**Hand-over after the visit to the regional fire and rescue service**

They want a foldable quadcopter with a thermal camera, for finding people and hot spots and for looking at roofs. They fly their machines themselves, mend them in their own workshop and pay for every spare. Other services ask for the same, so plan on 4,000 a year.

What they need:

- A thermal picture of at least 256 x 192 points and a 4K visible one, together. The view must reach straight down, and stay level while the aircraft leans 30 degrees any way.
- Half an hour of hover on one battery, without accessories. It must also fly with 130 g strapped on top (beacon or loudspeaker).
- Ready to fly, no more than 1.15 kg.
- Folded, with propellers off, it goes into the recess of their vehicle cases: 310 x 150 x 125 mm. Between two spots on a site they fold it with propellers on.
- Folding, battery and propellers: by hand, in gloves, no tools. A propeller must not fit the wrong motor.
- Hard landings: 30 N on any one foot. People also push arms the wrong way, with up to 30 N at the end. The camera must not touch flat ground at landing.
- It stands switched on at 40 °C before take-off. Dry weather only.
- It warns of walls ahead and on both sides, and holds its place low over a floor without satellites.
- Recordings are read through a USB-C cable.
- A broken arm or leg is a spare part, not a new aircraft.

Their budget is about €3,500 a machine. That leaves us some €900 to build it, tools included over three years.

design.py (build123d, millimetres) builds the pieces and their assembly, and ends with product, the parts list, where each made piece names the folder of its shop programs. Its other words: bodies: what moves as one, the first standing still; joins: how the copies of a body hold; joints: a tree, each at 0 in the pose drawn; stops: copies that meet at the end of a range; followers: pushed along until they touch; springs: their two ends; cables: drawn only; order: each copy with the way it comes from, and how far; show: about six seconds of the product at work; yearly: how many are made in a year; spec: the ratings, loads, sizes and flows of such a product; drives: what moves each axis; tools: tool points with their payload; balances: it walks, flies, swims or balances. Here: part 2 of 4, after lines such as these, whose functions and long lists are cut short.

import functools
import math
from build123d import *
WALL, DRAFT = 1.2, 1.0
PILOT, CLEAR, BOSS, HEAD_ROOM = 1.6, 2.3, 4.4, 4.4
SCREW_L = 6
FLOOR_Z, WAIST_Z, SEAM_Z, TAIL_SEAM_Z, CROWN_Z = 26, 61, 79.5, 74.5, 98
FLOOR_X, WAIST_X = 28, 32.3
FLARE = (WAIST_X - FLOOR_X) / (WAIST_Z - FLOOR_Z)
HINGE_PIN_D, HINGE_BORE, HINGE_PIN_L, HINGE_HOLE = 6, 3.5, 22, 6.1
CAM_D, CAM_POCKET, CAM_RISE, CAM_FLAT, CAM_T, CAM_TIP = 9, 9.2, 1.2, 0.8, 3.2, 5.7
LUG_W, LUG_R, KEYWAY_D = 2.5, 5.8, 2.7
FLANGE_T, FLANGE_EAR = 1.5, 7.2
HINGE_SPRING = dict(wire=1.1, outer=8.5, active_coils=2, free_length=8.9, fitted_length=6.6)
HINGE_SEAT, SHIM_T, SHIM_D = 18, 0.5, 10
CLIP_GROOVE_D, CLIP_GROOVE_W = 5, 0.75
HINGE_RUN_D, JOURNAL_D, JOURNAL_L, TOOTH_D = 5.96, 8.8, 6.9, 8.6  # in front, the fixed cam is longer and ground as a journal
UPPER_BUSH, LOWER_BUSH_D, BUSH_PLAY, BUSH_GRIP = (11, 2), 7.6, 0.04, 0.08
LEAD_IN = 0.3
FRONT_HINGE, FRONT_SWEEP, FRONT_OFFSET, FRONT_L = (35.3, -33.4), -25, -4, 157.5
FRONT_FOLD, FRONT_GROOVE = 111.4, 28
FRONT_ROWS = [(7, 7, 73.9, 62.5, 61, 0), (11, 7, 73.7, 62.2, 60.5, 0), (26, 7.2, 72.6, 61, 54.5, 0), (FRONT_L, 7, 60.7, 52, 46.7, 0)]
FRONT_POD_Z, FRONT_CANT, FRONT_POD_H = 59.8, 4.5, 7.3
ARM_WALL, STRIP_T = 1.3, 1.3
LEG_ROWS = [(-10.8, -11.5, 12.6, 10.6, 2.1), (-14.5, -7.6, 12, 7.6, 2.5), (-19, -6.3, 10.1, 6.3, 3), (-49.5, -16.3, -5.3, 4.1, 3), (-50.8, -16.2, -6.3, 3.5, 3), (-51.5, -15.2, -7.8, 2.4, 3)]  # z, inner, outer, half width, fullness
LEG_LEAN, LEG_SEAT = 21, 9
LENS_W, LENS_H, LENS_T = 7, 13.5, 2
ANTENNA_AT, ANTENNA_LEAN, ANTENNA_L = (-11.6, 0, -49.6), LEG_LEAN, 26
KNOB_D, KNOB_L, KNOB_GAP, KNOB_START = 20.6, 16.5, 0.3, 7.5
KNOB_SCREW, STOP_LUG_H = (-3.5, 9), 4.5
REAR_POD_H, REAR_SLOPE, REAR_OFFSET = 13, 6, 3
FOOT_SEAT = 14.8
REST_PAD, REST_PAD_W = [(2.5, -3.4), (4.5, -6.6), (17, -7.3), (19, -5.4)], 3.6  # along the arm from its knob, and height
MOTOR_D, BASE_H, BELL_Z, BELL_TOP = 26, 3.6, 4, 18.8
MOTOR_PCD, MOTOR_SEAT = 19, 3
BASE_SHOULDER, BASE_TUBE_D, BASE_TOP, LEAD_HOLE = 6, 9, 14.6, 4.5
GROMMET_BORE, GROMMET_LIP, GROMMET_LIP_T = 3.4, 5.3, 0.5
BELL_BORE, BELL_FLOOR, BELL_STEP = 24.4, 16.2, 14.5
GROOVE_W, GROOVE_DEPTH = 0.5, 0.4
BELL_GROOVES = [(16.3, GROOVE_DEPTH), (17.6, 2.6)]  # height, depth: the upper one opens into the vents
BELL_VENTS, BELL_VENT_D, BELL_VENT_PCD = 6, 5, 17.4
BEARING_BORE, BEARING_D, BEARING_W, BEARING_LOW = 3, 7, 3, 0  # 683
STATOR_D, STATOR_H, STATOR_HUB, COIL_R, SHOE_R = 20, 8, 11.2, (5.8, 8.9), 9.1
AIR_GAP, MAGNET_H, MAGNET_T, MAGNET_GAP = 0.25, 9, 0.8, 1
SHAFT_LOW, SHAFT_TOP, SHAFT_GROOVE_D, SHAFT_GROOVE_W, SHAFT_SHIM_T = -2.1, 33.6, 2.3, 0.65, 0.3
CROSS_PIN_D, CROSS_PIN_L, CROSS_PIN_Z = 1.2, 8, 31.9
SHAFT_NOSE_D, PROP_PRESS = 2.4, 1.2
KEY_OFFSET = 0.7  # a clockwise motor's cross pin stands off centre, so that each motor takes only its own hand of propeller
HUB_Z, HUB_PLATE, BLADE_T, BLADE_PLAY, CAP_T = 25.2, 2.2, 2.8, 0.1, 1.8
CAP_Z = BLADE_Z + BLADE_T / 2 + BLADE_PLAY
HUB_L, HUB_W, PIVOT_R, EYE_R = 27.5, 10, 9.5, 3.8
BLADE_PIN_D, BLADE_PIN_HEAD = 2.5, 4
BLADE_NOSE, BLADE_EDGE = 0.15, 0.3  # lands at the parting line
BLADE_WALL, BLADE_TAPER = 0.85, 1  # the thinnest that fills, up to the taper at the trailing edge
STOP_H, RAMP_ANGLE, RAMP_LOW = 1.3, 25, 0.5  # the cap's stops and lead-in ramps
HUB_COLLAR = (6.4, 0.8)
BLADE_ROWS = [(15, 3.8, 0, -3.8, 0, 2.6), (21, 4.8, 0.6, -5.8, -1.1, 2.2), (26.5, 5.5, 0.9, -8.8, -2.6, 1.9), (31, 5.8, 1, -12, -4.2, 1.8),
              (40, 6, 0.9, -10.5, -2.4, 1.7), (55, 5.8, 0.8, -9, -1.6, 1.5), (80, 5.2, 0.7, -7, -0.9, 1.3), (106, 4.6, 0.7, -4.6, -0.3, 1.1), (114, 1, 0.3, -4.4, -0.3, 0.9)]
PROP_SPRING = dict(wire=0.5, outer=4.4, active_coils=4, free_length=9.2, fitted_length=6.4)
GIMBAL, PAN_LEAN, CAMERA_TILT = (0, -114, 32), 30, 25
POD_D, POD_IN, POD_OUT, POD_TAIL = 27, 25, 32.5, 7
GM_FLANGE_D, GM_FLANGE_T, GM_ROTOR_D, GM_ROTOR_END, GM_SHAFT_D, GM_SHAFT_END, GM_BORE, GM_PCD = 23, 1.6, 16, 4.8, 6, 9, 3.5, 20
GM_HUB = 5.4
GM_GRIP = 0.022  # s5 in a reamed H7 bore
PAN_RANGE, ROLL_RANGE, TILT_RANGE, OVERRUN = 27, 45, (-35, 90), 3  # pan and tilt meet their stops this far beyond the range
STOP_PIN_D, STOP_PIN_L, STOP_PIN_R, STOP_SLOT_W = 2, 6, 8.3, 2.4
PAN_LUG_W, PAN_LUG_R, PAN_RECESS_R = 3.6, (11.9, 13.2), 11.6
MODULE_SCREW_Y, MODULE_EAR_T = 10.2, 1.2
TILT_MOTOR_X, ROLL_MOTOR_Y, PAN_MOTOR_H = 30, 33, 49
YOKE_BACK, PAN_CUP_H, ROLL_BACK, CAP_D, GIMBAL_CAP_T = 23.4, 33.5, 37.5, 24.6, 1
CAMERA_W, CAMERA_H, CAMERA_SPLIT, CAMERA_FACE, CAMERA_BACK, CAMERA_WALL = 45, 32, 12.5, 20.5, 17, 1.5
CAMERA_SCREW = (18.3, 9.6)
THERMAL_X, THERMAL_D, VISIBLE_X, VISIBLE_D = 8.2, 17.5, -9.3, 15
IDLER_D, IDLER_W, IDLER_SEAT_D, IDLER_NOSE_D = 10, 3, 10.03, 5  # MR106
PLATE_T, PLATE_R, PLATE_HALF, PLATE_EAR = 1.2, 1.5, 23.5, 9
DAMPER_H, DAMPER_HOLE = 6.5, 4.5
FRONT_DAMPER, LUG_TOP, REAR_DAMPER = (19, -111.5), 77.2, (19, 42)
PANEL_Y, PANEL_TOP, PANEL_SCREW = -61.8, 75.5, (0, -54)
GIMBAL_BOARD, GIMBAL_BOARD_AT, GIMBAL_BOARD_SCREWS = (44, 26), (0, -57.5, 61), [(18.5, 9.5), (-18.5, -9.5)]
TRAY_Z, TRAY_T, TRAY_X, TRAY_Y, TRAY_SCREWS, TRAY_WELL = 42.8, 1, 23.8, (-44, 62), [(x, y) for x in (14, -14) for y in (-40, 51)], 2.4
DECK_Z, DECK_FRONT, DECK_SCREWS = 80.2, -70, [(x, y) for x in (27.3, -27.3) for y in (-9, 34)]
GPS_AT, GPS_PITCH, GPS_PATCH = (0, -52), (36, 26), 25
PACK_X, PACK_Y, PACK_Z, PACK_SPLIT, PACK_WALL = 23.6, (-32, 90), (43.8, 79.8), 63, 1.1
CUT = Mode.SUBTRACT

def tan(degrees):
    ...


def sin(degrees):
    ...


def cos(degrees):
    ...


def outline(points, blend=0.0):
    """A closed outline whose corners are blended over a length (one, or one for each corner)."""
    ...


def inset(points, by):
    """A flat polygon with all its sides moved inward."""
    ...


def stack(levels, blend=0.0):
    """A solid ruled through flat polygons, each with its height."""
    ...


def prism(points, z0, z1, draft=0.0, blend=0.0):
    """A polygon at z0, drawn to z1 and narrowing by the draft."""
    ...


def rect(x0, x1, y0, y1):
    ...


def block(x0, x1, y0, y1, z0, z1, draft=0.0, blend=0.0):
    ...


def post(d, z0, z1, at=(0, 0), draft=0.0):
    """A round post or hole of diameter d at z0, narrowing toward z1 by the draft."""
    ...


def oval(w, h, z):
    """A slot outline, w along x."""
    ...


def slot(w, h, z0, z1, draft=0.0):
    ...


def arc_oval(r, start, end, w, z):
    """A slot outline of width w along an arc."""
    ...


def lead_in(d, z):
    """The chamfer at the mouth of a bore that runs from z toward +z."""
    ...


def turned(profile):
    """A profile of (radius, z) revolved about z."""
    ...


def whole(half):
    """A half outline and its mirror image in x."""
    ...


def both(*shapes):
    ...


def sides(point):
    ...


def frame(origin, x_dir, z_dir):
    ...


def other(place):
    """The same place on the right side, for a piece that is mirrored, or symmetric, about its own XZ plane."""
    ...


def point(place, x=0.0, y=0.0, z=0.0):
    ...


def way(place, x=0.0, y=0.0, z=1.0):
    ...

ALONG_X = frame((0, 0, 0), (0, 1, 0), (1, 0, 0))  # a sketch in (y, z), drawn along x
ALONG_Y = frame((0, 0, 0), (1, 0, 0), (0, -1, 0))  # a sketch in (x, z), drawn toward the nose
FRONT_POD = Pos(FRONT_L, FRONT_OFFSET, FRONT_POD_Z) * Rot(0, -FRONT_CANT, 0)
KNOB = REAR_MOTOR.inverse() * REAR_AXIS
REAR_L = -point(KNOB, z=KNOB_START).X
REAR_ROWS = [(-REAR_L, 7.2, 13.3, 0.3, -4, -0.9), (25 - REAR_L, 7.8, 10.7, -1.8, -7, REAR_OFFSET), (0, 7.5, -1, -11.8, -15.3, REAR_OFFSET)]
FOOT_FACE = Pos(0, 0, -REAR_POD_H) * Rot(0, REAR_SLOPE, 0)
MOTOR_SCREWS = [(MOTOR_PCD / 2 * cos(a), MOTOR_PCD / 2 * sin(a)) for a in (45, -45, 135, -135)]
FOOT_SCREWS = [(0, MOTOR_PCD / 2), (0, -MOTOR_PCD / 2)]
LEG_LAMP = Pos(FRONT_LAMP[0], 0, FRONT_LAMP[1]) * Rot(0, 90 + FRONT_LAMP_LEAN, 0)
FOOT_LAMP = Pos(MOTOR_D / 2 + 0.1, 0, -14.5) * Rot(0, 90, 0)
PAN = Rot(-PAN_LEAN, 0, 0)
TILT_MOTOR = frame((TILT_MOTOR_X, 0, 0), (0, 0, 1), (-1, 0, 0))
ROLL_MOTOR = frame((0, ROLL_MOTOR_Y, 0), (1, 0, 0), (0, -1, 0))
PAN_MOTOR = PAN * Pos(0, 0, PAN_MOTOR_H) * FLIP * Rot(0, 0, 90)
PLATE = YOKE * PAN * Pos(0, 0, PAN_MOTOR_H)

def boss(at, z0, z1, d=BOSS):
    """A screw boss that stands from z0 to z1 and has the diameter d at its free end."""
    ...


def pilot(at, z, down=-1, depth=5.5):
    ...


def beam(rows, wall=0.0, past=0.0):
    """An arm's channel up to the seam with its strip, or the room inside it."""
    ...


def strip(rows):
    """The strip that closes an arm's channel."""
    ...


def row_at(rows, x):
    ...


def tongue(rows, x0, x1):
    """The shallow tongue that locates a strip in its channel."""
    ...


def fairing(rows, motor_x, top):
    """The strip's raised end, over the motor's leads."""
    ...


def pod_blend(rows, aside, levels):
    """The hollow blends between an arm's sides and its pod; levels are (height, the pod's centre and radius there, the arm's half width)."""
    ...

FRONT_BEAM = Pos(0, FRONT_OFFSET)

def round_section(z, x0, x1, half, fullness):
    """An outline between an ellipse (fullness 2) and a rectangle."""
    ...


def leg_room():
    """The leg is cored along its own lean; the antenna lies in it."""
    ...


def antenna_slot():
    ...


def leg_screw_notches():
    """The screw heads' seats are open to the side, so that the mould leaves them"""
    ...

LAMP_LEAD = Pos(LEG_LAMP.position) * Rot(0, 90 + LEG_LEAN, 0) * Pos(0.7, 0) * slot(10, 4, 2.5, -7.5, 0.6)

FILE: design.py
def leg_moulding():
    rim = MOTOR_D / 2 - FRONT_POD_H * tan(FRONT_CANT + DRAFT)
    tail = FRONT_POD.inverse() * FRONT_BEAM * beam([row_at(FRONT_ROWS, FRONT_L - 16), row_at(FRONT_ROWS, FRONT_L - 4)])
    with BuildPart() as part:
        add(Solid.make_loft([round_section(*row) for row in [(-FRONT_POD_H, -rim, rim, rim, 2), *LEG_ROWS]], ruled=True))
        add(tail & block(-13.3, 0, -20, 20, -FRONT_POD_H, -20, -FRONT_CANT))
        add(LEG_LAMP * slot(LENS_H + 1.6, LENS_W + 1.6, 0, -4.2, -8) - block(-20, 20, -20, 20, -FRONT_POD_H, 0))
        add([*leg_room(), antenna_slot(), *leg_screw_notches(), LAMP_LEAD], mode=CUT)
    return part.part


def make_leg():
    with BuildPart() as part:
        add(leg_moulding())
        add([post(CLEAR + 0.1, -FRONT_POD_H, -LEG_SEAT, p) for p in MOTOR_SCREWS[2:]], mode=CUT)
    return part.part


def rear_knob():
    with BuildPart() as knob:
        add(post(KNOB_D, KNOB_GAP, KNOB_L))
        fillet(knob.edges().sort_by(Axis.Z)[-1], 6.5)
    return KNOB * knob.part


def over_rear_seam(lift=0.0):
    (x0, _, z0, *_), (x1, _, z1, *_) = row_at(REAR_ROWS, -REAR_L - 30), REAR_ROWS[1]
    return ALONG_Y * prism([(x0, z0 - STRIP_T + lift), (x1, z1 - STRIP_T + lift), (x1, 60), (x0, 60)], -60, 60)


KNOB_PLAN = frame(KNOB.position, Vector(way(KNOB).X, way(KNOB).Y, 0), (0, 0, 1))  # x along the hinge, z along the motor
KNOB_POST = tuple(point(KNOB, KNOB_SCREW[0], 0, KNOB_SCREW[1]))[:2]
KNOB_SEAT = KNOB.position.Z - 4.5


def rear_room(wall=ARM_WALL):
    channel = beam([row_at(REAR_ROWS, 3 - REAR_L), REAR_ROWS[1], row_at(REAR_ROWS, -8)], wall, 5) - FOOT_FACE * block(-14 - 1.5 * wall, 20, -20, 20, -20, wall - 0.05)
    pod = post(MOTOR_D - 2 * wall, 0.1, -20, draft=DRAFT) - FOOT_FACE * block(-20, 20, -20, 20, -20, wall)
    return [channel, pod, *(KNOB_PLAN * block(*box, -DRAFT, 0.8) for box in (
        (4.1, 12.8, -5.1, 5, -2.6, 14), (7.6, 11.6, -7, 0, -2.6, 14), (4.2, 12.2, 0.2, 4.9, -6.4, 0), (11.9, 13.7, -3.4, 1.5, -4.8, 14)))]


FLANGE_SEAT = KNOB * Solid.make_loft([oval(2 * FLANGE_EAR + 4.7, CAM_D + 0.2, KNOB_GAP + FLANGE_T), oval(2 * FLANGE_EAR + 4.8, CAM_D + 1.1, -1)], ruled=True)
KNOB_CORING = [KNOB_PLAN * ALONG_X * block(-4.2, -0.8, -7.6, -5.7, 5.4, -1, -DRAFT, 0.6),
               Location(point(KNOB, -FLANGE_EAR, 0, 3.6), KNOB_PLAN.orientation) * ALONG_X * post(1, 1.8, -2.2, draft=-DRAFT)]
KNOB_HOLES = [(HINGE_BORE + 0.5, 6.5, (0, 0)), *((PILOT, KNOB_GAP + SCREW_L + 0.6, p) for p in sides((FLANGE_EAR, 0)))]  # diameter, depth, place


def rear_underside_holes():
    return [*(post(HEAD_ROOM, -MOTOR_SEAT, -20, p, -0.6) for p in MOTOR_SCREWS),
            *(post(PILOT + 0.2, -REAR_POD_H - 1, -7.5, p, 0.5) for p in FOOT_SCREWS), post(HEAD_ROOM, KNOB_SEAT, -15, KNOB_POST, -0.6)]


def rest_pad():
    """The wedge under the keel, next to the knob."""
    def level(ends, half):
        (a, z0), (b, z1) = ends
        return outline([(x - REAR_L, row_at(REAR_ROWS, x - REAR_L)[5] + s * half, z) for x, z, s in ((a, z0, -1), (b, z1, -1), (b, z1, 1), (a, z0, 1))], 0.6)
    return Solid.make_loft([level(REST_PAD[::3], REST_PAD_W / 2 + 0.5), level(REST_PAD[1:3], REST_PAD_W / 2 - 0.5)], ruled=True)


def rear_arm_moulding():
    under_pod = FOOT_FACE * block(-14, 20, -20, 20, 0, -20, -REAR_SLOPE - DRAFT)
    inside_pod = post(MOTOR_D - 1, 1, -20, draft=DRAFT) + beam([row_at(REAR_ROWS, -12), row_at(REAR_ROWS, -3)], 0.5, 3) - FOOT_FACE * block(-20, 20, -20, 20, -20, 0.5)
    bosses = [*(boss(p, -20, 0, HEAD_ROOM + 1.8) for p in MOTOR_SCREWS), *(boss(p, -20, -6.5, BOSS - 0.2) for p in FOOT_SCREWS)]
    with BuildPart() as part:
        add([rear_knob() - over_rear_seam(), beam(REAR_ROWS)])
        add([post(MOTOR_D, 0, -20, draft=DRAFT), pod_blend(REAR_ROWS, REAR_OFFSET, [(-15, 0, 12.6, 7.1), (1, 0, 12.9, 7.4)])])
        add([under_pod, KNOB * block(-30, 30, -30, 30, KNOB_GAP, -10)], mode=CUT)
        add(KNOB * ALONG_Y * stack([(rect(8.5, 13.8, 0.45, 4.4), 0), (rect(8.5, 13.1, 1.3, 4.4), -STOP_LUG_H)]))  # the lug that meets both stops
        add(rest_pad())
        add(rear_room(), mode=CUT)
        add([*(b & inside_pod for b in bosses), KNOB_PLAN * block(3, 7.4, 5.15, 9.25, 3, -12, -0.6, 1) & beam(REAR_ROWS, 0.5)])
        add([FLANGE_SEAT, *KNOB_CORING, *rear_underside_holes(), post(CLEAR, KNOB_SEAT - 1, KNOB_SEAT + 4, KNOB_POST)], mode=CUT)
        add([post(CLEAR + 0.1, 1, -4, p) for p in MOTOR_SCREWS] + [post(5, -20, -8, (5, 0))], mode=CUT)
    return part.part


def make_rear_arm():
    with BuildPart() as part:
        add(rear_arm_moulding())
        add([KNOB * post(d, 0, depth, p) for d, depth, p in KNOB_HOLES], mode=CUT)
    return part.part


def make_rear_arm_right():
    return mirror(make_rear_arm(), Plane.XZ)


def make_rear_strip():
    floor = KNOB.position.Z - 2.6
    with BuildPart() as part:
        add([rear_knob() & over_rear_seam(), strip([*REAR_ROWS[:2], row_at(REAR_ROWS, -7.8)])])
        add([tongue(REAR_ROWS, 26 - REAR_L, -16), fairing(REAR_ROWS, 0, 3.6), boss(KNOB_POST, REAR_ROWS[0][2] - 0.6, floor, 3.6)])
        add([post(MOTOR_D + 0.7, -5, 10), pilot(KNOB_POST, floor, 1, 4.8)], mode=CUT)
    return part.part


def make_rear_strip_right():
    return mirror(make_rear_strip(), Plane.XZ)


STUB_AT = (6, -1.8)


def foot_room():
    return Solid.make_loft([Pos(STUB_AT[0] + 0.3, v) * round_section(z, -a, a, b, 3) for z, v, a, b in ((-12, -1, 3.4, 5.2), (-22.6, -1.6, 2.1, 3.8))], ruled=True)


def make_foot():
    rim = MOTOR_D / 2 - REAR_POD_H * tan(DRAFT)
    x, y = STUB_AT
    tail = beam([row_at(REAR_ROWS, -17), row_at(REAR_ROWS, -4)]) & FOOT_FACE * block(-13.8, 0, -20, 20, 0, -20, 0)
    stub = [Pos(x, v) * round_section(z, -a, a, b, 3.2) for z, v, a, b in ((-15.5, -0.5, 5.2, 8), (-18.5, -1.2, 4.2, 6.6), (-23.3, y, 3.6, 5.6), (-24.3, y, 2.6, 4.6))]
    with BuildPart() as part:
        add(FOOT_FACE * turned([(0, 0), (rim, 0), (rim - 0.4, -1.8), (rim - 2.5, -3.6), (0, -4)]))
        add([tail, Solid.make_loft(stub, ruled=True)])
        add(FOOT_LAMP * slot(LENS_H + 1, LENS_W + 1, 0, -5) & FOOT_FACE * block(-20, 20, -20, 20, 0, -20))
        add(foot_room(), mode=CUT)
        add(block(x, 15, -1.2, 1.2, -18, -10, -DRAFT), mode=CUT)  # the lamp's lead
        add([post(d, z0, z1, p) for p in FOOT_SCREWS for d, z0, z1 in ((CLEAR, -10, -20), (HEAD_ROOM, -FOOT_SEAT, -20))], mode=CUT)
    return part.part


def make_foot_right():
    return mirror(make_foot(), Plane.XZ)


def make_lamp_lens():
    with BuildPart() as part:
        add(Solid.make_loft([oval(LENS_H - less, LENS_W - less, z) for less, z in ((0, 0), (0.1, 1.1), (2, LENS_T))], ruled=True))
        add(slot(LENS_H - 2, LENS_W - 2, 0, 1, 2), mode=CUT)
    return part.part


def make_lamp():
    with BuildPart() as part:
        add([slot(LENS_H - 2.3, LENS_W - 2.3, 0, 0.4), block(-1.4, 1.4, -1.4, 1.4, 0.4, 1)])
    return part.part


def make_antenna():
    with BuildPart() as part:
        Box(0.9, 4.2, ANTENNA_L, align=(Align.CENTER, Align.CENTER, Align.MIN))
    return part.part


# Hinge cartridge
def cam_tooth(z):
    """A ridge along y with its flat tip at height z, widening toward +z at 45 degrees."""
    high = CAM_RISE + 0.5
    return ALONG_Y * prism(whole([(CAM_FLAT / 2, z), (CAM_FLAT / 2 + high, z + high)]), -CAM_D, CAM_D)


FRONT_GROOVES, REAR_GROOVES = (FRONT_GROOVE, -FRONT_GROOVE), (0,)  # one for the open arm and one for the folded; half a turn brings the same one back


def hinge_flange_blank(grooves, bore, d=CAM_D, tip=CAM_TIP):
    with BuildPart() as part:
        add([slot(2 * FLANGE_EAR + 4.5, CAM_D, -FLANGE_T, 0), post(d, 0, tip)])
        add(post(CAM_D + 2 * (tip + FLANGE_T - LEAD_IN), -FLANGE_T, tip, draft=45), mode=Mode.INTERSECT)
        add([Rot(0, 0, angle) * cam_tooth(tip - CAM_RISE) for angle in grooves], mode=CUT)
        add([post(bore, -FLANGE_T, tip + 1), *(post(CLEAR, -FLANGE_T, 0, p) for p in sides((FLANGE_EAR, 0)))], mode=CUT)
    return part.part


def make_front_flange():
    return hinge_flange_blank(FRONT_GROOVES, HINGE_PIN_D, JOURNAL_D, JOURNAL_L)


def make_rear_flange():
    return hinge_flange_blank(REAR_GROOVES, HINGE_PIN_D)


def make_hinge_cam():
    with BuildPart() as part:
        with BuildSketch(Plane.XY.offset(CAM_RISE)):
            Circle(CAM_D / 2)
            SlotOverall(2 * LUG_R, LUG_W)
        extrude(amount=CAM_T - CAM_RISE)
        add(cam_tooth(0) & post(TOOTH_D, 0, CAM_RISE))
        add(post(HINGE_HOLE, 0, CAM_T), mode=CUT)
    return part.part


HINGE_GROOVE = HINGE_SEAT + SHIM_T
HINGE_PIN = [(2.7, HINGE_PIN_L), (HINGE_RUN_D / 2, HINGE_PIN_L - 0.3), (HINGE_RUN_D / 2, CAM_TIP), (3.02, CAM_TIP - 0.5), (3.02, -FLANGE_T)]  # running end, then the press fit


def make_hinge_pin():
    groove = [(HINGE_RUN_D / 2, HINGE_GROOVE + CLIP_GROOVE_W), (CLIP_GROOVE_D / 2, HINGE_GROOVE + CLIP_GROOVE_W), (CLIP_GROOVE_D / 2, HINGE_GROOVE), (HINGE_RUN_D / 2, HINGE_GROOVE)]  # DIN 6799 5
    with BuildPart() as part:
        with BuildSketch(Plane.XZ):
            Polygon((HINGE_BORE / 2, HINGE_PIN_L), *HINGE_PIN[:2], *groove, *HINGE_PIN[2:], (HINGE_BORE / 2, -FLANGE_T), align=None)
        revolve(axis=Axis.Z)
    return part.part


def ring(outer, inner, high):
    with BuildPart() as part:
        with BuildSketch():
            Circle(outer / 2)
            Circle(inner / 2, mode=CUT)
        extrude(amount=high)
    return part.part


def coil(spring):
    return ring(spring["outer"], spring["outer"] - 2 * spring["wire"], spring["fitted_length"])


def make_hinge_spring():
    return coil(HINGE_SPRING)


def make_hinge_shim():
    return ring(SHIM_D, HINGE_HOLE + 0.1, SHIM_T)


def bush_profile(seat, shaft, length, flange=None):
    """The outside of a bush, from the end that goes in first (z = length), and the radius of its bore."""
    r = (seat + BUSH_GRIP) / 2
    return [(r - LEAD_IN, length), (r, length - LEAD_IN), (r, 0), *([(flange / 2, 0), (flange / 2, -SHIM_T)] if flange else [])], (shaft + BUSH_PLAY) / 2


HINGE_BUSHES = {"upper": bush_profile(UPPER_BUSH[0], JOURNAL_D, UPPER_BUSH[1]), "lower": bush_profile(LOWER_BUSH_D, HINGE_RUN_D, 2, SHIM_D)}


def make_hinge_bush(which):
    """A front arm turns on two, 13.7 mm over their ends. The upper one also keeps cam and spring in the arm while it slides into the frame."""
    outside, bore = HINGE_BUSHES[which]
    top, bottom = outside[0][1], outside[-1][1]
    with BuildPart() as part:
        with BuildSketch(Plane.XZ):
            Polygon((bore, top), *outside, (bore, bottom), align=None)
        revolve(axis=Axis.Z)
    return part.part


# Rotor motor
BASE_GROOVE, BASE_GROOVE_W, BEARING_SEAT_D = 1.4, 2 * GROOVE_W, BEARING_D - 0.008  # N7
UPPER_BEARING = BASE_TOP - BEARING_W
LEAD_AT = (-8.3, 0)


def make_motor_base():
    r, seat, tube, waist = MOTOR_D / 2, BEARING_SEAT_D / 2, BASE_TUBE_D / 2, 3
    with BuildPart() as part:
        with BuildSketch(Plane.XZ):
            Polygon((seat, LEAD_IN), (seat + LEAD_IN, 0), (r, 0), (r, BASE_GROOVE), (r - GROOVE_DEPTH, BASE_GROOVE), (r - GROOVE_DEPTH, BASE_GROOVE + BASE_GROOVE_W), (r, BASE_GROOVE + BASE_GROOVE_W),
                    (r, BASE_H), (tube + 1, BASE_H), (tube + 1, BASE_SHOULDER), (tube, BASE_SHOULDER), (tube, BASE_TOP - 0.3), (tube - 0.3, BASE_TOP), (seat + LEAD_IN, BASE_TOP), (seat, BASE_TOP - LEAD_IN),
                    (seat, UPPER_BEARING), (waist, UPPER_BEARING), (waist, BEARING_LOW + BEARING_W), (seat, BEARING_LOW + BEARING_W), align=None)
        revolve(axis=Axis.Z)
        add([post(2, 0, BASE_H, p) for p in MOTOR_SCREWS] + [post(LEAD_HOLE, 0, BASE_H, LEAD_AT)], mode=CUT)  # M2
    return part.part


def make_bell():
    """The rotor is balanced to G6.3 with its cross pin, by resin in the vents."""
    r = MOTOR_D / 2
    grooves = [p for z, deep in BELL_GROOVES for p in ((r, z), (r - deep, z), (r - deep, z + GROOVE_W), (r, z + GROOVE_W))]
    with BuildPart() as part:
        with BuildSketch(Plane.XZ):
            Polygon((BELL_BORE / 2, BELL_Z + LEAD_IN), (BELL_BORE / 2 + LEAD_IN, BELL_Z), (r, BELL_Z), *grooves, (r, BELL_TOP - 0.3), (r - 0.3, BELL_TOP), (BEARING_BORE / 2, BELL_TOP), (BEARING_BORE / 2, BELL_FLOOR),
                    (BELL_BORE / 2 - 0.8, BELL_FLOOR), (BELL_BORE / 2 - 0.8, BELL_STEP), (BELL_BORE / 2, BELL_STEP), align=None)
        revolve(axis=Axis.Z)
        with PolarLocations(BELL_VENT_PCD / 2, BELL_VENTS):
            add(post(BELL_VENT_D, BELL_FLOOR, BELL_TOP), mode=CUT)
    return part.part


SHAFT_SEAT_D = BEARING_BORE - 0.008  # f5: it slides through both inner rings
SHAFT_CLIP = BEARING_LOW - SHAFT_SHIM_T
SHAFT_GROOVE = SHAFT_CLIP - SHAFT_GROOVE_W
SHAFT_COLLAR_D = 4.2
SHAFT_STOP = HUB_Z - PROP_PRESS
SHAFT = [(SHAFT_NOSE_D / 2 - 0.2, SHAFT_TOP), (SHAFT_NOSE_D / 2, SHAFT_TOP - 0.2), (SHAFT_NOSE_D / 2, SHAFT_STOP), (1.48, SHAFT_STOP), (1.48, BELL_TOP + 0.5), (1.515, BELL_TOP), (1.515, BELL_FLOOR), (SHAFT_COLLAR_D / 2, BELL_FLOOR),
         (SHAFT_COLLAR_D / 2, BASE_TOP), (SHAFT_SEAT_D / 2, BASE_TOP), (SHAFT_SEAT_D / 2, SHAFT_LOW + 0.3), (1.2, SHAFT_LOW)]  # the bell is pressed onto the collar


def make_motor_shaft():
    groove = [(SHAFT_SEAT_D / 2, SHAFT_CLIP), (SHAFT_GROOVE_D / 2, SHAFT_CLIP), (SHAFT_GROOVE_D / 2, SHAFT_GROOVE), (SHAFT_SEAT_D / 2, SHAFT_GROOVE)]  # DIN 6799 2.3
    with BuildPart() as part:
        with BuildSketch(Plane.XZ):
            Polygon((0, SHAFT_TOP), *SHAFT[:-2], *groove, *SHAFT[-2:], (0, SHAFT_LOW), align=None)
        revolve(axis=Axis.Z)
        add(ALONG_Y * post(CROSS_PIN_D, -3, 3, (0, CROSS_PIN_Z)), mode=CUT)
    return part.part


def make_shaft_shim():
    """A wave washer, drawn flat as it sits: it preloads both bearings through their inner rings."""
    return ring(5, BEARING_BORE + 0.1, SHAFT_SHIM_T)


def make_grommet():
    """For a wall as thick as the motor's base; the wires are bonded into it with silicone."""
    bore, neck, lip = GROMMET_BORE / 2, LEAD_HOLE / 2, GROMMET_LIP / 2
    end = [(bore, 0.3), (bore + 0.3, -GROMMET_LIP_T), (lip, -GROMMET_LIP_T), (lip, 0), (neck, 0)]
    with BuildPart() as part:
        with BuildSketch(Plane.XZ):
            Polygon(*end, *((r, BASE_H - z) for r, z in reversed(end)), align=None)
        revolve(axis=Axis.Z)
    return part.part


def make_stator():
    """Twelve wound teeth."""
    top, (root, tip) = BASE_SHOULDER + STATOR_H, COIL_R
    with BuildPart() as part:
        add(post(STATOR_HUB, BASE_SHOULDER, top))
        with PolarLocations(0, 12):
            add([block(STATOR_HUB / 2 - 0.5, SHOE_R + 0.1, -0.8, 0.8, BASE_SHOULDER, top), block(SHOE_R, STATOR_D / 2 + 0.6, -2, 2, BASE_SHOULDER, top),
                 prism([(root, -1.4), (tip, -2.1), (tip, 2.1), (root, 1.4)], BASE_SHOULDER - 1.3, top + 1.3)])
        add(post(STATOR_D, 0, BELL_TOP), mode=Mode.INTERSECT)
        add(post(BASE_TUBE_D + 0.04, 0, BELL_TOP), mode=CUT)
    return part.part


def make_magnet_ring():
    """Fourteen magnets in a steel ring."""
    with BuildPart() as part:
        with BuildSketch(Plane.XY.offset(BELL_STEP)):
            Circle(BELL_BORE / 2 - 0.02)
            Circle(STATOR_D / 2 + AIR_GAP, mode=CUT)
            with PolarLocations(STATOR_D / 2 + AIR_GAP, 14):
                Rectangle(2 * MAGNET_T, MAGNET_GAP, mode=CUT)
        extrude(amount=-MAGNET_H)
    return part.part


def make_bearing_ring(bore, outside, wide, outer):
    shoulder = bore + 0.325 * (outside - bore)
    race, shield = outside / 2 - 0.15 * (outside - bore), shoulder / 2 + 0.05
    with BuildPart() as part:
        add(turned([(race, 0), (outside / 2, 0), (outside / 2, wide), (race, wide), (race, wide - 0.3), (shield, wide - 0.3), (shield, 0.3), (race, 0.3)]) if outer else ring(shoulder, bore, wide))
    return part.part


def make_clip(groove, outside, thick):
    with BuildPart() as part:
        with BuildSketch():
            Circle(outside / 2)
            Circle(groove / 2, mode=CUT)
            Polygon((0, -0.42 * groove), (outside, -0.55 * groove), (outside, 0.55 * groove), (0, 0.42 * groove), align=None, mode=CUT)
        extrude(amount=thick)
    return part.part


# Propeller
HUB_CORE = PIVOT_R - EYE_R - 0.25
HUB_TOP = CAP_Z + CAP_T
PIVOTS = sides((PIVOT_R, 0))
PIN_SLOT_W = CROSS_PIN_D + 0.3
HUB_CORINGS = [(x, y) for x in (3.4, -3.4) for y in (2.8, -2.8)]


def hub_plan(less=0.0):
    return inset(whole([(4, -HUB_W / 2 - 0.3), (HUB_L / 2 - 2.5, -HUB_W / 2 + 0.6), (HUB_L / 2, -2), (HUB_L / 2, 2), (HUB_L / 2 - 2.5, HUB_W / 2 - 0.6), (4, HUB_W / 2 + 0.3)]), less)


def pin_way(hand):
    """The hole for the shaft and the slot for its cross pin."""
    low, high = HUB_Z - HUB_COLLAR[1], HUB_TOP + STOP_H
    return [post(SHAFT_NOSE_D + 0.1, low, high), Pos(KEY_OFFSET * (hand < 0), 0) * slot(CROSS_PIN_L + 0.6, PIN_SLOT_W, low, high)]

def make_prop_hub(hand=1):
    """Pushed down over the shaft's cross pin against the spring, and turned a quarter. Upside down, stops and collar leave the pin no room to turn."""
    with BuildPart() as part:
        add(stack([(hub_plan(1.2), HUB_Z), (hub_plan(), HUB_Z + 1.2), (hub_plan(), HUB_Z + HUB_PLATE)]))
        add(block(-HUB_CORE, HUB_CORE, -HUB_W / 2, HUB_W / 2, HUB_Z + HUB_PLATE, CAP_Z, blend=0.6))
        add(post(HUB_COLLAR[0], HUB_Z, HUB_Z - HUB_COLLAR[1]) - post(PROP_SPRING["outer"] + 0.3, HUB_Z, HUB_Z - HUB_COLLAR[1]))
        add(pin_way(hand), mode=CUT)
        add([post(BLADE_PIN_D + 0.1, HUB_Z, CAP_Z, p) for p in PIVOTS] + [post(BLADE_PIN_HEAD + 0.3, HUB_Z, HUB_Z + 0.8, p) for p in PIVOTS], mode=CUT)
        add([post(1.4, HUB_Z, CAP_Z - 1, p, DRAFT) for p in HUB_CORINGS], mode=CUT)
    return part.part


def make_prop_cap(hand=1):
    """The cross pin climbs a ramp and drops into its seat before a stop, against which the blades' drag holds it."""
    seat, half = CROSS_PIN_Z - CROSS_PIN_D / 2, CROSS_PIN_D / 2 + 0.05
    foot, rise = PIN_SLOT_W / 2 - 0.1, CAP_T - RAMP_LOW + 0.1
    ramp = ALONG_X * prism([(foot, CAP_Z + RAMP_LOW), (foot + rise / tan(RAMP_ANGLE), HUB_TOP + 0.1), (foot, HUB_TOP + 0.1)], 0, HUB_W / 2)
    stop = block(-3.7, -half, foot, 3.7, HUB_TOP - 0.1, HUB_TOP + STOP_H, blend=[0, 0, 0, 2.5])
    twice = lambda shape: [Rot(0, 0, a) * (shape if hand > 0 else shape.mirror(Plane.XZ)) for a in (0, 180)]
    with BuildPart() as part:
        add(stack([(hub_plan(), CAP_Z), (hub_plan(), HUB_TOP - 0.6), (hub_plan(0.6), HUB_TOP)]))
        add(twice(stop))
        add([*pin_way(hand), *twice(ramp)], mode=CUT)
        add(block(-half, half, -HUB_W, HUB_W, seat, HUB_TOP), mode=CUT)  # the cross pin's seat
        add([post(BLADE_PIN_D + 0.1, CAP_Z, HUB_TOP, p) for p in PIVOTS], mode=CUT)
    return part.part


def blade_line(row, u):
    """The camber line of a blade row, from the leading edge (0) to the trailing edge (1)."""
    r, y0, z0, y1, z1, _ = row
    camber = 0.045 * (y0 - y1) * min((r - BLADE_ROWS[0][0]) / 15, 1)
    return Vector(r - PIVOT_R, y0 + (y1 - y0) * u, z0 + (z1 - z0) * u + 4 * camber * u * (1 - u))


BLADE_STATIONS = [(0.025, 0.46), (0.1, 0.79), (0.3, 1), (0.55, 0.86)]  # along the chord: share of the thickness


def blade_section(row):
    """An aerofoil with a round nose and a tapered tail."""
    chord, thick = row[1] - row[3], row[5]
    nose, *body = [(u, share * thick) for u, share in BLADE_STATIONS]
    stations = [(0, BLADE_NOSE), nose, *((u, max(t, BLADE_WALL)) for u, t in body), (1 - BLADE_TAPER / chord, max(0.45 * thick, BLADE_WALL)), (1, BLADE_EDGE)]
    skins = [[blade_line(row, u) + Vector(0, 0, s * t / 2) for u, t in stations] for s in (1, -1)]
    top, bottom = (Edge.make_spline(points, parameters=[math.acos(1 - 2 * u * 0.95) for u, _ in stations]) for points in skins)
    return Wire([top, Edge.make_line(skins[0][-1], skins[1][-1]), bottom, Edge.make_line(skins[1][0], skins[0][0])])


def make_blade():
    """For a rotor that turns anticlockwise, seen from above."""
    neck = BLADE_ROWS[0][0] - PIVOT_R + 0.3
    with BuildPart() as part:
        with BuildSketch():
            Circle(EYE_R)
            Polygon((0, -EYE_R), (neck, -EYE_R - 0.25), (neck, EYE_R + 0.25), (0, EYE_R), align=None)
            Circle(BLADE_PIN_D / 2 + BLADE_PLAY, mode=CUT)
        extrude(amount=BLADE_T / 2, both=True)
        add([Solid.make_loft([blade_section(row) for row in rows], ruled=len(rows) < 3) for rows in (BLADE_ROWS[:4], BLADE_ROWS[3:8], BLADE_ROWS[7:])])
    return part.part


def make_blade_clockwise():
    """Neighbouring rotors turn against each other, so two propellers are of this hand, or it could not fly"""
    return mirror(make_blade(), Plane.XZ)


PIN_SEAT, PIN_HEAD_H = HUB_Z + 0.8, 0.8


def make_blade_pin():
    """Its end is spun over, which does not swell the shank."""
    r, head = BLADE_PIN_D / 2, BLADE_PIN_HEAD / 2
    with BuildPart() as part:
        with BuildSketch(Plane.XZ):
            Polygon((0, PIN_SEAT - PIN_HEAD_H), (head - 0.2, PIN_SEAT - PIN_HEAD_H), (head, PIN_SEAT - PIN_HEAD_H + 0.2), (head, PIN_SEAT), (r, PIN_SEAT),
                    (r, HUB_TOP), (head - 0.2, HUB_TOP), (head - 0.5, HUB_TOP + 0.5), (0, HUB_TOP + 0.5), align=None)
        revolve(axis=Axis.Z)
    return part.part


def make_prop_spring():
    return coil(PROP_SPRING)


# Gimbal
CAST_DRAFT = 2
GM_HOLES = sides((GM_PCD / 2, 0))
GM_TAPS = [(0, GM_PCD / 2), (0, -GM_PCD / 2)]
GM_FRONT = GM_HUB - 0.4
CAMERA_SCREWS = [(sx * CAMERA_SCREW[0], sy * CAMERA_SCREW[1]) for sx in (1, -1) for sy in (1, -1)]
CAMERA_SEAT = CAMERA_SPLIT + 2
TRUNNION_X = TILT_MOTOR_X - GM_HUB
STOP_PIN = frame((-TRUNNION_X, 0, STOP_PIN_R), (0, 0, 1), (1, 0, 0))  # in the camera's frame


def make_gimbal_stator():
    with BuildPart() as part:
        Cylinder(GM_FLANGE_D / 2, GM_FLANGE_T, align=(Align.CENTER, Align.CENTER, Align.MIN))
        add(post(GM_ROTOR_D - 3, GM_FLANGE_T, GM_ROTOR_END - 0.9))
        add([post(GM_SHAFT_D + 0.1, 0, GM_ROTOR_END), *(post(1.8, 0, GM_FLANGE_T, p) for p in GM_HOLES), *(post(1.6, 0, GM_FLANGE_T, p) for p in GM_TAPS)], mode=CUT)
    return part.part


def make_gimbal_rotor():
    """It is pressed home by a punch on the open back end of its shaft, so that no force passes its bearings.
    Its angle in the hub is free: each axis learns its zero between its two stops."""
    r, shaft, top = GM_ROTOR_D / 2, GM_SHAFT_D / 2, GM_ROTOR_END - 0.8
    with BuildPart() as part:
        with BuildSketch(Plane.XZ):
            Polygon((GM_BORE / 2, 0.2), (shaft, 0.2), (shaft, top), (r - 1.3, top), (r - 1.3, GM_FLANGE_T + 0.1), (r, GM_FLANGE_T + 0.1), (r, GM_ROTOR_END), (shaft + 1, GM_ROTOR_END),
                    (shaft + 1, GM_HUB - 0.02), (shaft + GM_GRIP / 2, GM_HUB - 0.02), (shaft + GM_GRIP / 2, GM_SHAFT_END - 0.3), (shaft - 0.3, GM_SHAFT_END), (GM_BORE / 2, GM_SHAFT_END), align=None)
        revolve(axis=Axis.Z)
    return part.part


def camera_skin(wall=0.0):
    w, h = CAMERA_W / 2 - wall, CAMERA_H / 2 - wall
    plan = rect(-w, w, -h, h)
    deep = CAMERA_SPLIT + CAMERA_BACK
    lean = deep * tan(CAST_DRAFT if wall else 1)
    return stack([(plan, CAMERA_SPLIT + (0.01 if wall else 0)), (inset(plan, lean), 3.5 - CAMERA_BACK + wall / 2), (inset(plan, lean + 1), 1 - CAMERA_BACK + wall), (inset(plan, lean + 3), wall - CAMERA_BACK)], 5 - wall)


def camera_shell_casting():
    with BuildPart() as part:
        add(camera_skin())
        add(both(ALONG_X * post(23.6, TRUNNION_X, CAMERA_W / 2 - 1.2, draft=-4)))
        add(camera_skin(CAMERA_WALL), mode=CUT)
        add([block(*sorted((x - math.copysign(1.9, x), 2 * x)), *sorted((y - math.copysign(1.9, y), 2 * y)), CAMERA_SPLIT, -CAMERA_BACK, -CAST_DRAFT, 1.8) & camera_skin(CAMERA_WALL / 2) for x, y in CAMERA_SCREWS])
        add(block(-40, 40, -40, 40, CAMERA_SPLIT, 30), mode=CUT)
    return part.part


def make_camera_shell():
    with BuildPart() as part:
        add(camera_shell_casting())
        add([ALONG_X * post(GM_SHAFT_D, 0, 30), ALONG_X * post(IDLER_NOSE_D, 0, -30), *(post(1.6, CAMERA_SPLIT, CAMERA_SPLIT - 6, p) for p in CAMERA_SCREWS)], mode=CUT)  # M1.6
        add([STOP_PIN * post(STOP_PIN_D, 0, 5), *(Rot(0, a, 0) * lead_in(bore, -TRUNNION_X) for a, bore in ((-90, GM_SHAFT_D), (90, IDLER_NOSE_D)))], mode=CUT)
    return part.part


FACE_T, WINDOW_T = 2.2, 0.7
LENSES = [(THERMAL_X, THERMAL_D, 12.5), (VISIBLE_X, VISIBLE_D, 9.5)]  # centre, ring, window
MODULE_SCREWS = [(x, s * MODULE_SCREW_Y) for x, *_ in LENSES for s in (1, -1)]


def camera_face_skin(wall=0.0):
    w, h = CAMERA_W / 2 - wall, CAMERA_H / 2 - wall
    return stack([(rect(-w, w, -h, h), CAMERA_SPLIT - (0.01 if wall else 0)), (rect(0.1 - w, w - 0.1, 0.1 - h, h - 0.1), CAMERA_SPLIT + 1 - wall / 3),
                  (rect(3.6 - w - wall / 2, w - 3.6 + wall / 2, 6 - h - wall / 2, h - 6 + wall / 2), CAMERA_FACE - FACE_T * wall / CAMERA_WALL)], 5 - wall)


def camera_face_recesses():
    return [*(post(3.4, CAMERA_SEAT, CAMERA_FACE + 1, p, -3) for p in CAMERA_SCREWS), *(post(d, CAMERA_FACE + 0.1, CAMERA_FACE - 0.5, (x, 0), 20) for x, d, _ in LENSES),
            *(post(d + 0.2, CAMERA_FACE - 0.5 - WINDOW_T, CAMERA_FACE, (x, 0), -3) for x, _, d in LENSES)]


def camera_face_lips():
    """They centre the face in the shell"""
    lips = []
    for angle, half in ((0, CAMERA_W / 2), (90, CAMERA_H / 2), (180, CAMERA_W / 2), (270, CAMERA_H / 2)):
        x, turn = half - CAMERA_WALL - 0.1, Rot(0, 0, angle)
        lips += [turn * block(x - 1.2, x, -3, 3, CAMERA_SPLIT - 1.2, CAMERA_SPLIT + 0.1, -3),
                 turn * block(x - 1.4, half, -3.2, 3.2, CAMERA_SPLIT, CAMERA_FACE, -3) & camera_face_skin(CAMERA_WALL / 2)]
    return lips


def camera_face_casting():
    with BuildPart() as part:
        add(camera_face_skin())
        add(camera_face_skin(CAMERA_WALL), mode=CUT)
        add([block(*sorted((x - math.copysign(2.9, x), 2 * x)), *sorted((y - math.copysign(2.9, y), 2 * y)), CAMERA_SPLIT, CAMERA_FACE, -3, 2.6) & camera_face_skin(CAMERA_WALL / 2) for x, y in CAMERA_SCREWS])
        add([block(x - 2, x + 2, *sorted((y - math.copysign(2, y), 2 * y)), CAMERA_SPLIT, CAMERA_FACE, -3, 1.8) & camera_face_skin(CAMERA_WALL / 2) for x, y in MODULE_SCREWS])
        add(camera_face_lips())
        add([*camera_face_recesses(), *(post(d - 1.5, CAMERA_FACE, CAMERA_FACE - FACE_T - 0.1, (x, 0)) for x, _, d in LENSES)], mode=CUT)
    return part.part


def make_camera_face():
    with BuildPart() as part:
        add(camera_face_casting())
        add([post(1.8, CAMERA_SPLIT, CAMERA_SEAT, p) for p in CAMERA_SCREWS], mode=CUT)
        add([post(1.6, CAMERA_SPLIT, CAMERA_SPLIT + 4.4, p) for p in MODULE_SCREWS], mode=CUT)  # M1.6
    return part.part


def camera_module(size, deep, window):
    """A sensor block behind a lens barrel, which centres it; two screwed ears hold and clock it, and lead its heat into the camera's face."""
    shoulder, front = CAMERA_FACE - FACE_T - 0.2, CAMERA_FACE - 0.6 - WINDOW_T
    r = window / 2 - 0.8
    with BuildPart() as part:
        add(block(-size / 2, size / 2, -size / 2, size / 2, 8, 8 - deep, blend=2))
        add(turned([(0, 8), (r + 1.2, 8), (r + 1.2, shoulder), (r, shoulder), (r, front), (r - 0.6, front), (r / 2, front - 1), (r / 4, front - 0.6), (0, front - 0.5)]))
        add(Rot(0, 0, 90) * slot(2 * MODULE_SCREW_Y + 4.4, 4.4, CAMERA_SPLIT - MODULE_EAR_T, CAMERA_SPLIT))
        add([post(1.7, CAMERA_SPLIT - MODULE_EAR_T, CAMERA_SPLIT, (0, s * MODULE_SCREW_Y)) for s in (1, -1)], mode=CUT)
    return part.part


def make_thermal_core():
    return camera_module(15, 19, LENSES[0][2])


def make_visible_camera():
    return camera_module(13, 10, LENSES[1][2])


def make_window(d):
    with BuildPart() as part:
        Cylinder(d / 2, WINDOW_T, align=(Align.CENTER, Align.CENTER, Align.MIN))
    return part.part


def pod_profile(less=0.0):
    """A pod and its tail, in (y, z)."""
    with BuildSketch() as sketch:
        Circle(POD_D / 2 - less)
        Polygon((6, less - 11.3), (15.5, less - POD_TAIL), (21 - 2 * less if less else 30, less - POD_TAIL), (21 - 2 * less if less else 30, POD_TAIL - less), (15.5, POD_TAIL - less), (6, 11.3 - less), align=None)
    return sketch.sketch.face()


CAP_INSET = (POD_D - CAP_D) / 2


def motor_pocket(back, through):
    """The seat of a gimbal motor, in the motor's frame; back is how far the housing stands behind its flange."""
    return [post(GM_FLANGE_D + 0.2, GM_FLANGE_T, -back - 0.1, draft=-3), post(through, GM_FRONT + 0.5, GM_FLANGE_T - 0.1, draft=-3)]


def yoke_pockets():
    back = POD_OUT - TILT_MOTOR_X
    cap = Solid.extrude(ALONG_X * Pos(0, 0, POD_OUT - GIMBAL_CAP_T) * pod_profile(CAP_INSET - 0.1), (2, 0, 0))
    cable_way = [ALONG_X * block(9, 18, -3.5, 3.5, POD_OUT, TILT_MOTOR_X - 0.8, 4), ALONG_X * block(14.5, 17.6, -2.5, 2.5, POD_OUT, POD_IN - 1, 3)]
    return [*both(cap, *cable_way), *(TILT_MOTOR * s for s in motor_pocket(back, GM_ROTOR_D + 0.6)), *(other(TILT_MOTOR) * s for s in motor_pocket(back, IDLER_D - 0.9))]


def tilt_slot():
    """The camera's stop pin runs in it, under the right pod's cap"""
    more = OVERRUN - math.degrees((STOP_SLOT_W - STOP_PIN_D) / 2 / STOP_PIN_R)
    ends = (180 + TILT_RANGE[0] - more, 180 + TILT_RANGE[1] + more)
    return ALONG_X * Solid.make_loft([arc_oval(STOP_PIN_R, *ends, STOP_SLOT_W + 2 * deep * tan(3), -POD_IN - deep) for deep in (-0.5, 4)], ruled=True)


def yoke_casting():
    rear = ROLL_MOTOR_Y - GM_HUB
    plan = [(POD_IN, -16), (35, -16), (35, 18.5), (26.5, rear), (-26.5, rear), (-35, 18.5), (-35, -16), (-POD_IN, -16), (-POD_IN, 20.5), (-22, YOKE_BACK), (22, YOKE_BACK), (POD_IN, 20.5)]
    lean = 15 * tan(1.5)
    with BuildPart() as part:
        add(Solid.extrude(ALONG_X * Pos(0, 0, -POD_OUT) * pod_profile(), (2 * POD_OUT, 0, 0)))
        add(ALONG_Y * post(POD_D - 1, -YOKE_BACK + 1, -rear - 1))
        add(stack([(inset(plan, lean), -15), (plan, 0), (inset(plan, lean), 15)]), mode=Mode.INTERSECT)
        add([*yoke_pockets(), tilt_slot()], mode=CUT)
    return part.part


def make_yoke():
    with BuildPart() as part:
        add(yoke_casting())
        add([ROLL_MOTOR * post(GM_SHAFT_D, 0, 12), other(TILT_MOTOR) * post(IDLER_SEAT_D, 0, 6), *(TILT_MOTOR * post(1.6, 0, 6, p) for p in GM_HOLES)], mode=CUT)  # M1.6
        add([ROLL_MOTOR * lead_in(GM_SHAFT_D, GM_HUB), other(TILT_MOTOR) * lead_in(IDLER_SEAT_D, GM_FLANGE_T)], mode=CUT)
    return part.part


def make_pod_cap():
    with BuildPart() as part:
        extrude(pod_profile(CAP_INSET), GIMBAL_CAP_T, dir=(0, 0, 1))
    return part.part


def make_round_cap():
    with BuildPart() as part:
        Cylinder(CAP_D / 2, GIMBAL_CAP_T, align=(Align.CENTER, Align.CENTER, Align.MIN))
    return part.part


PAN_TOP = PAN_MOTOR_H - GM_FLANGE_T - 0.5
CABLE_NOTCH_X = 6.8
ROLL_REAR = ROLL_MOTOR_Y - ROLL_BACK
ROLL_BORES = [(GM_ROTOR_D + 0.6, GM_FRONT + 0.5), (GM_FLANGE_D + 0.2, GM_FLANGE_T), (CAP_D + 0.2, ROLL_REAR + GIMBAL_CAP_T)]  # diameter, floor
ROLL_NOTCH = (CABLE_NOTCH_X, 10.6, 4, ROLL_REAR + 3.2)  # x, y, diameter, floor


def pan_arm_pockets():
    """As cast: seen from above, from below and from behind."""
    web = PAN_MOTOR_H - GM_SHAFT_END
    upper = [PAN * post(22.6, PAN_MOTOR_H - GM_HUB, PAN_TOP + 0.1, draft=-3)]
    lower = [PAN * s for s in (post(22.6, web, PAN_CUP_H - 0.1, draft=-3), post(CAP_D + 0.2, PAN_CUP_H + GIMBAL_CAP_T, PAN_CUP_H - 0.1),
                               block(CABLE_NOTCH_X - 1.4, CABLE_NOTCH_X + 1.4, 6, 14, PAN_CUP_H + 3.4, PAN_CUP_H - 0.1, -3))]
    rear = [ROLL_MOTOR * post(22, ROLL_REAR - 0.1, GM_FLANGE_T - 0.5, draft=PAN_LEAN + 4)]
    return upper, lower, rear


def pan_arm_casting():
    neck = [(29, 12.6), (35.5, 12.6), (37, 22), (33.8, 31), (27.5, 29.5), (29.4, 22)]
    with BuildPart() as part:
        add([PAN * post(POD_D, PAN_CUP_H, PAN_TOP), ROLL_MOTOR * post(POD_D, ROLL_MOTOR_Y - ROLL_BACK, GM_FRONT)])
        add(ALONG_X * stack([(inset(neck, 0.25), -4.5), (neck, 0), (inset(neck, 0.25), 4.5)], 1))
        add(PAN * block(-PAN_LUG_W / 2, PAN_LUG_W / 2, -PAN_LUG_R[1], -PAN_LUG_R[0], PAN_MOTOR_H + PLATE_T, PAN_TOP - 0.1, -CAST_DRAFT))  # it stops in the damper plate's recess
        add([s for pocket in pan_arm_pockets() for s in pocket], mode=CUT)
    return part.part


def make_pan_arm():
    with BuildPart() as part:
        add(pan_arm_casting())
        add([ROLL_MOTOR * post(d, ROLL_REAR, floor) for d, floor in ROLL_BORES] + [ROLL_MOTOR * post(ROLL_NOTCH[2], ROLL_REAR, ROLL_NOTCH[3], ROLL_NOTCH[:2])], mode=CUT)
        add([PAN_MOTOR * post(GM_SHAFT_D, 0, 12), PAN_MOTOR * lead_in(GM_SHAFT_D, GM_HUB), *(ROLL_MOTOR * post(1.6, 0, 6, p) for p in GM_HOLES)], mode=CUT)  # M1.6
    return part.part


IDLER_X = TILT_MOTOR_X - GM_FLANGE_T
IDLER_END, IDLER_SHOULDER = IDLER_X - CAMERA_W / 2 + CAMERA_WALL, IDLER_X - TRUNNION_X
IDLER_PIN = [(2.2, IDLER_END), (2.512, IDLER_END - 0.3), (2.512, IDLER_SHOULDER), (2.7, IDLER_SHOULDER), (3.002, IDLER_SHOULDER - 0.3), (3.002, 0), (3.6, 0), (3.6, -0.8)]  # press fit, bearing seat, head


def make_idler_pin():
    with BuildPart() as part:
        with BuildSketch(Plane.XZ):
            Polygon((GM_BORE / 2, IDLER_PIN[0][1]), *IDLER_PIN, (GM_BORE / 2, IDLER_PIN[-1][1]), align=None)
        revolve(axis=Axis.Z)
    return part.part


# The damper plate's underside, in its own frame (y to the tail along the slope): where its ears and legs meet the slope
PLATE_KNEE = (PLATE.position.Z - LUG_TOP - DAMPER_H) / sin(PAN_LEAN)
PLATE_HIP = (PANEL_Y - DAMPER_H - PLATE_T - PLATE.position.Y) / cos(PAN_LEAN)
PLATE_EAR_L = point(PLATE, y=PLATE_KNEE).Y - FRONT_DAMPER[1] + PLATE_EAR / 2
PLATE_LEG_L = point(PLATE, y=PLATE_HIP).Z - REAR_DAMPER[1] + PLATE_EAR / 2
PLATE_NOTCH = (-13, 15)
BUSH_D, BUSH_BORE, BUSH_LIP, BUSH_LIP_T = 9, 7.4, 11, 0.8
PLATE_HOLES = [(BUSH_D, 0, 0), (1.8, GM_PCD / 2, 0), (1.8, -GM_PCD / 2, 0), (1.5, 16.5, 18), (1.5, 20.5, 18), (1.5, -16.5, 18), (1.5, -20.5, 18)]


def pan_shoulder(kerf=0.0):
    """The inner and outer end of the edge in the damper plate that stops the pan arm's lug."""
    turn, half = PAN_RANGE + OVERRUN, (PAN_LUG_W - kerf) / 2
    ends = (math.sqrt((PAN_RECESS_R + kerf / 2) ** 2 - half ** 2), (half * sin(turn) - PLATE_NOTCH[0] + kerf / 2) / cos(turn))
    return [tuple(point(Rot(0, 0, turn), half, -out))[:2] for out in ends]


def make_damper_plate():
    ear, leg = Pos(0, PLATE_KNEE) * Rot(PAN_LEAN, 0, 0), Pos(0, PLATE_HIP) * Rot(PAN_LEAN - 90, 0, 0)
    line = [(ear, -PLATE_EAR_L), (ear, 0), (leg, 0), (leg, PLATE_LEG_L)]
    under = [tuple(point(place, y=y))[1:] for place, y in line]
    over = [tuple(p)[1:] for p in (point(ear, 0, -PLATE_EAR_L, PLATE_T), Vector(0, PLATE_KNEE + PLATE_T * tan(PAN_LEAN / 2), PLATE_T),
                                   Vector(0, PLATE_HIP + PLATE_T * tan(45 - PAN_LEAN / 2), PLATE_T), point(leg, 0, PLATE_LEG_L, PLATE_T))]
    inner = PLATE_HALF - PLATE_EAR
    with BuildPart() as part:
        with BuildSketch(Plane.YZ) as section:
            Polygon(*under, *reversed(over), align=None)
            for corners, radius in ((under[1:3], PLATE_R), (over[1:3], PLATE_R + PLATE_T)):
                fillet([v for v in section.vertices() if any(math.dist((v.X, v.Y), c) < 0.01 for c in corners)], radius)
        extrude(amount=PLATE_HALF, both=True)
        add([block(-inner, inner, -60, PLATE_NOTCH[0], -50, 10, blend=2), block(-inner, inner, PLATE_NOTCH[1], 70, -50, 10, blend=2)], mode=CUT)
        add(prism(whole([*pan_shoulder(), (1, PLATE_NOTCH[0] - 2)]), -1, 2) - post(2 * PAN_RECESS_R, -1, 2), mode=CUT)
        add([post(d, -1, 2, (x, y)) for d, x, y in PLATE_HOLES], mode=CUT)
        add(both(ear * post(DAMPER_HOLE, -1, 2, (FRONT_DAMPER[0], PLATE_EAR / 2 - PLATE_EAR_L)), leg * post(DAMPER_HOLE, -1, 2, (REAR_DAMPER[0], PLATE_LEG_L - PLATE_EAR / 2))), mode=CUT)
    return part.part


def make_cable_bush():
    with BuildPart() as part:
        add([post(BUSH_D - 0.1, 0.1, PLATE_T), post(BUSH_LIP, PLATE_T, PLATE_T + BUSH_LIP_T)])
        add(post(BUSH_BORE, 0, PLATE_T + BUSH_LIP_T), mode=CUT)
    return part.part


def damper_bore():
    return turned([(0, -3), (1.1, -3), (1.1, 0.9), (2.6, 2.3), (2.6, DAMPER_H - 2.3), (1.1, DAMPER_H - 0.9), (1.1, DAMPER_H + 3), (0, DAMPER_H + 3)])


def make_damper():
    """A hollow ball with a groove at each end, for plates of 1.2 mm."""
    neck, lip = DAMPER_HOLE / 2, 3.2
    end = [(0, -PLATE_T - 0.9), (lip - 0.6, -PLATE_T - 0.9), (lip, -PLATE_T - 0.3), (lip, -PLATE_T), (neck, -PLATE_T), (neck, 0), (lip, 0)]
    with BuildPart() as part:
        with BuildSketch(Plane.XZ):
            with BuildLine():
                Polyline(*reversed(end), *((r, DAMPER_H - z) for r, z in end))
                ThreePointArc((lip, 0), (4, DAMPER_H / 2), (lip, DAMPER_H))
            make_face()
        revolve(axis=Axis.Z)
        add(damper_bore(), mode=CUT)
    return part.part


PANEL = Pos(0, PANEL_Y) * ALONG_Y  # (x, z) on the panel's front
PANEL_FOOT = FLOOR_Z + WALL
PANEL_BOSSES = [(GIMBAL_BOARD_AT[0] + x, GIMBAL_BOARD_AT[2] + z) for x, z in GIMBAL_BOARD_SCREWS]


def make_bay_panel():
    """The rear wall of the gimbal's bay: it takes in the cooling air and carries the gimbal's board."""
    half = lambda z: FLOOR_X - WALL - 0.35 + (z - FLOOR_Z) * FLARE
    rim = rect(-24.4, 24.4, 30.5, 58)
    depth = PANEL_Y - GIMBAL_BOARD_AT[1]
    with BuildPart() as part:
        add(prism(whole([(half(PANEL_FOOT) - 1.2, PANEL_FOOT), (half(PANEL_FOOT + 3), PANEL_FOOT + 3), (half(WAIST_Z), WAIST_Z), (half(WAIST_Z), PANEL_TOP)]), -WALL, 0))
        add(prism(rim, 0, 1.5, DRAFT, 2.5) - prism(inset(rim, 1.1), 0, 1.6, -DRAFT, 1.8))
        add([boss(p, -WALL / 2, depth) for p in PANEL_BOSSES])
        add(stack([(rect(-2.2, 2.2, PANEL_FOOT, PANEL_FOOT + 4.5), -WALL / 2), (rect(-2.1, 2.1, PANEL_FOOT, PANEL_FOOT + 4.3), PANEL_Y - PANEL_SCREW[1] - 2.4)]))
        add([post(PILOT, depth - 0.1, 0.1, p) for p in PANEL_BOSSES] + [post(DAMPER_HOLE, -2, 0.1, p) for p in sides(REAR_DAMPER)], mode=CUT)
        add([block(-11, 11, z, z + 1.6, -2, 0.1) for z in (35 + 3.2 * k for k in range(4))] + [block(-6, 6, 70.5, PANEL_TOP + 1, -2, 0.1)], mode=CUT)
        add(PANEL.inverse() * post(PILOT, FLOOR_Z, PANEL_FOOT + 6, PANEL_SCREW), mode=CUT)
    return part.part


# Battery bay, boards and cooling
TRAY_TOP_X = TRAY_X + (DECK_Z - TRAY_Z) * tan(0.5)
SOCKET_WALL = PACK_Y[0] - 3.5
DECK_TOP = DECK_Z + WALL
GPS_HOLES = [(GPS_AT[0] + sx * GPS_PITCH[0] / 2, GPS_AT[1] + sy * GPS_PITCH[1] / 2) for sx in (1, -1) for sy in (1, -1)]
GPS_Z = DECK_TOP + DAMPER_H


def tray_room():
    return block(-TRAY_X, TRAY_X, SOCKET_WALL + TRAY_T + 0.45, TRAY_Y[1] + 5, TRAY_Z + TRAY_T, DECK_Z + 1, -0.5)


def tray_skin(foot=SOCKET_WALL - 0.35, top=SOCKET_WALL):
    """Its sides and its rear end lean out; its front wall leans in from the foot to the top."""
    x, lean = TRAY_X + WALL, TRAY_TOP_X - TRAY_X
    return stack([(rect(-x, x, foot, TRAY_Y[1]), TRAY_Z), (rect(-x - lean, x + lean, top, TRAY_Y[1] + lean), DECK_Z)])
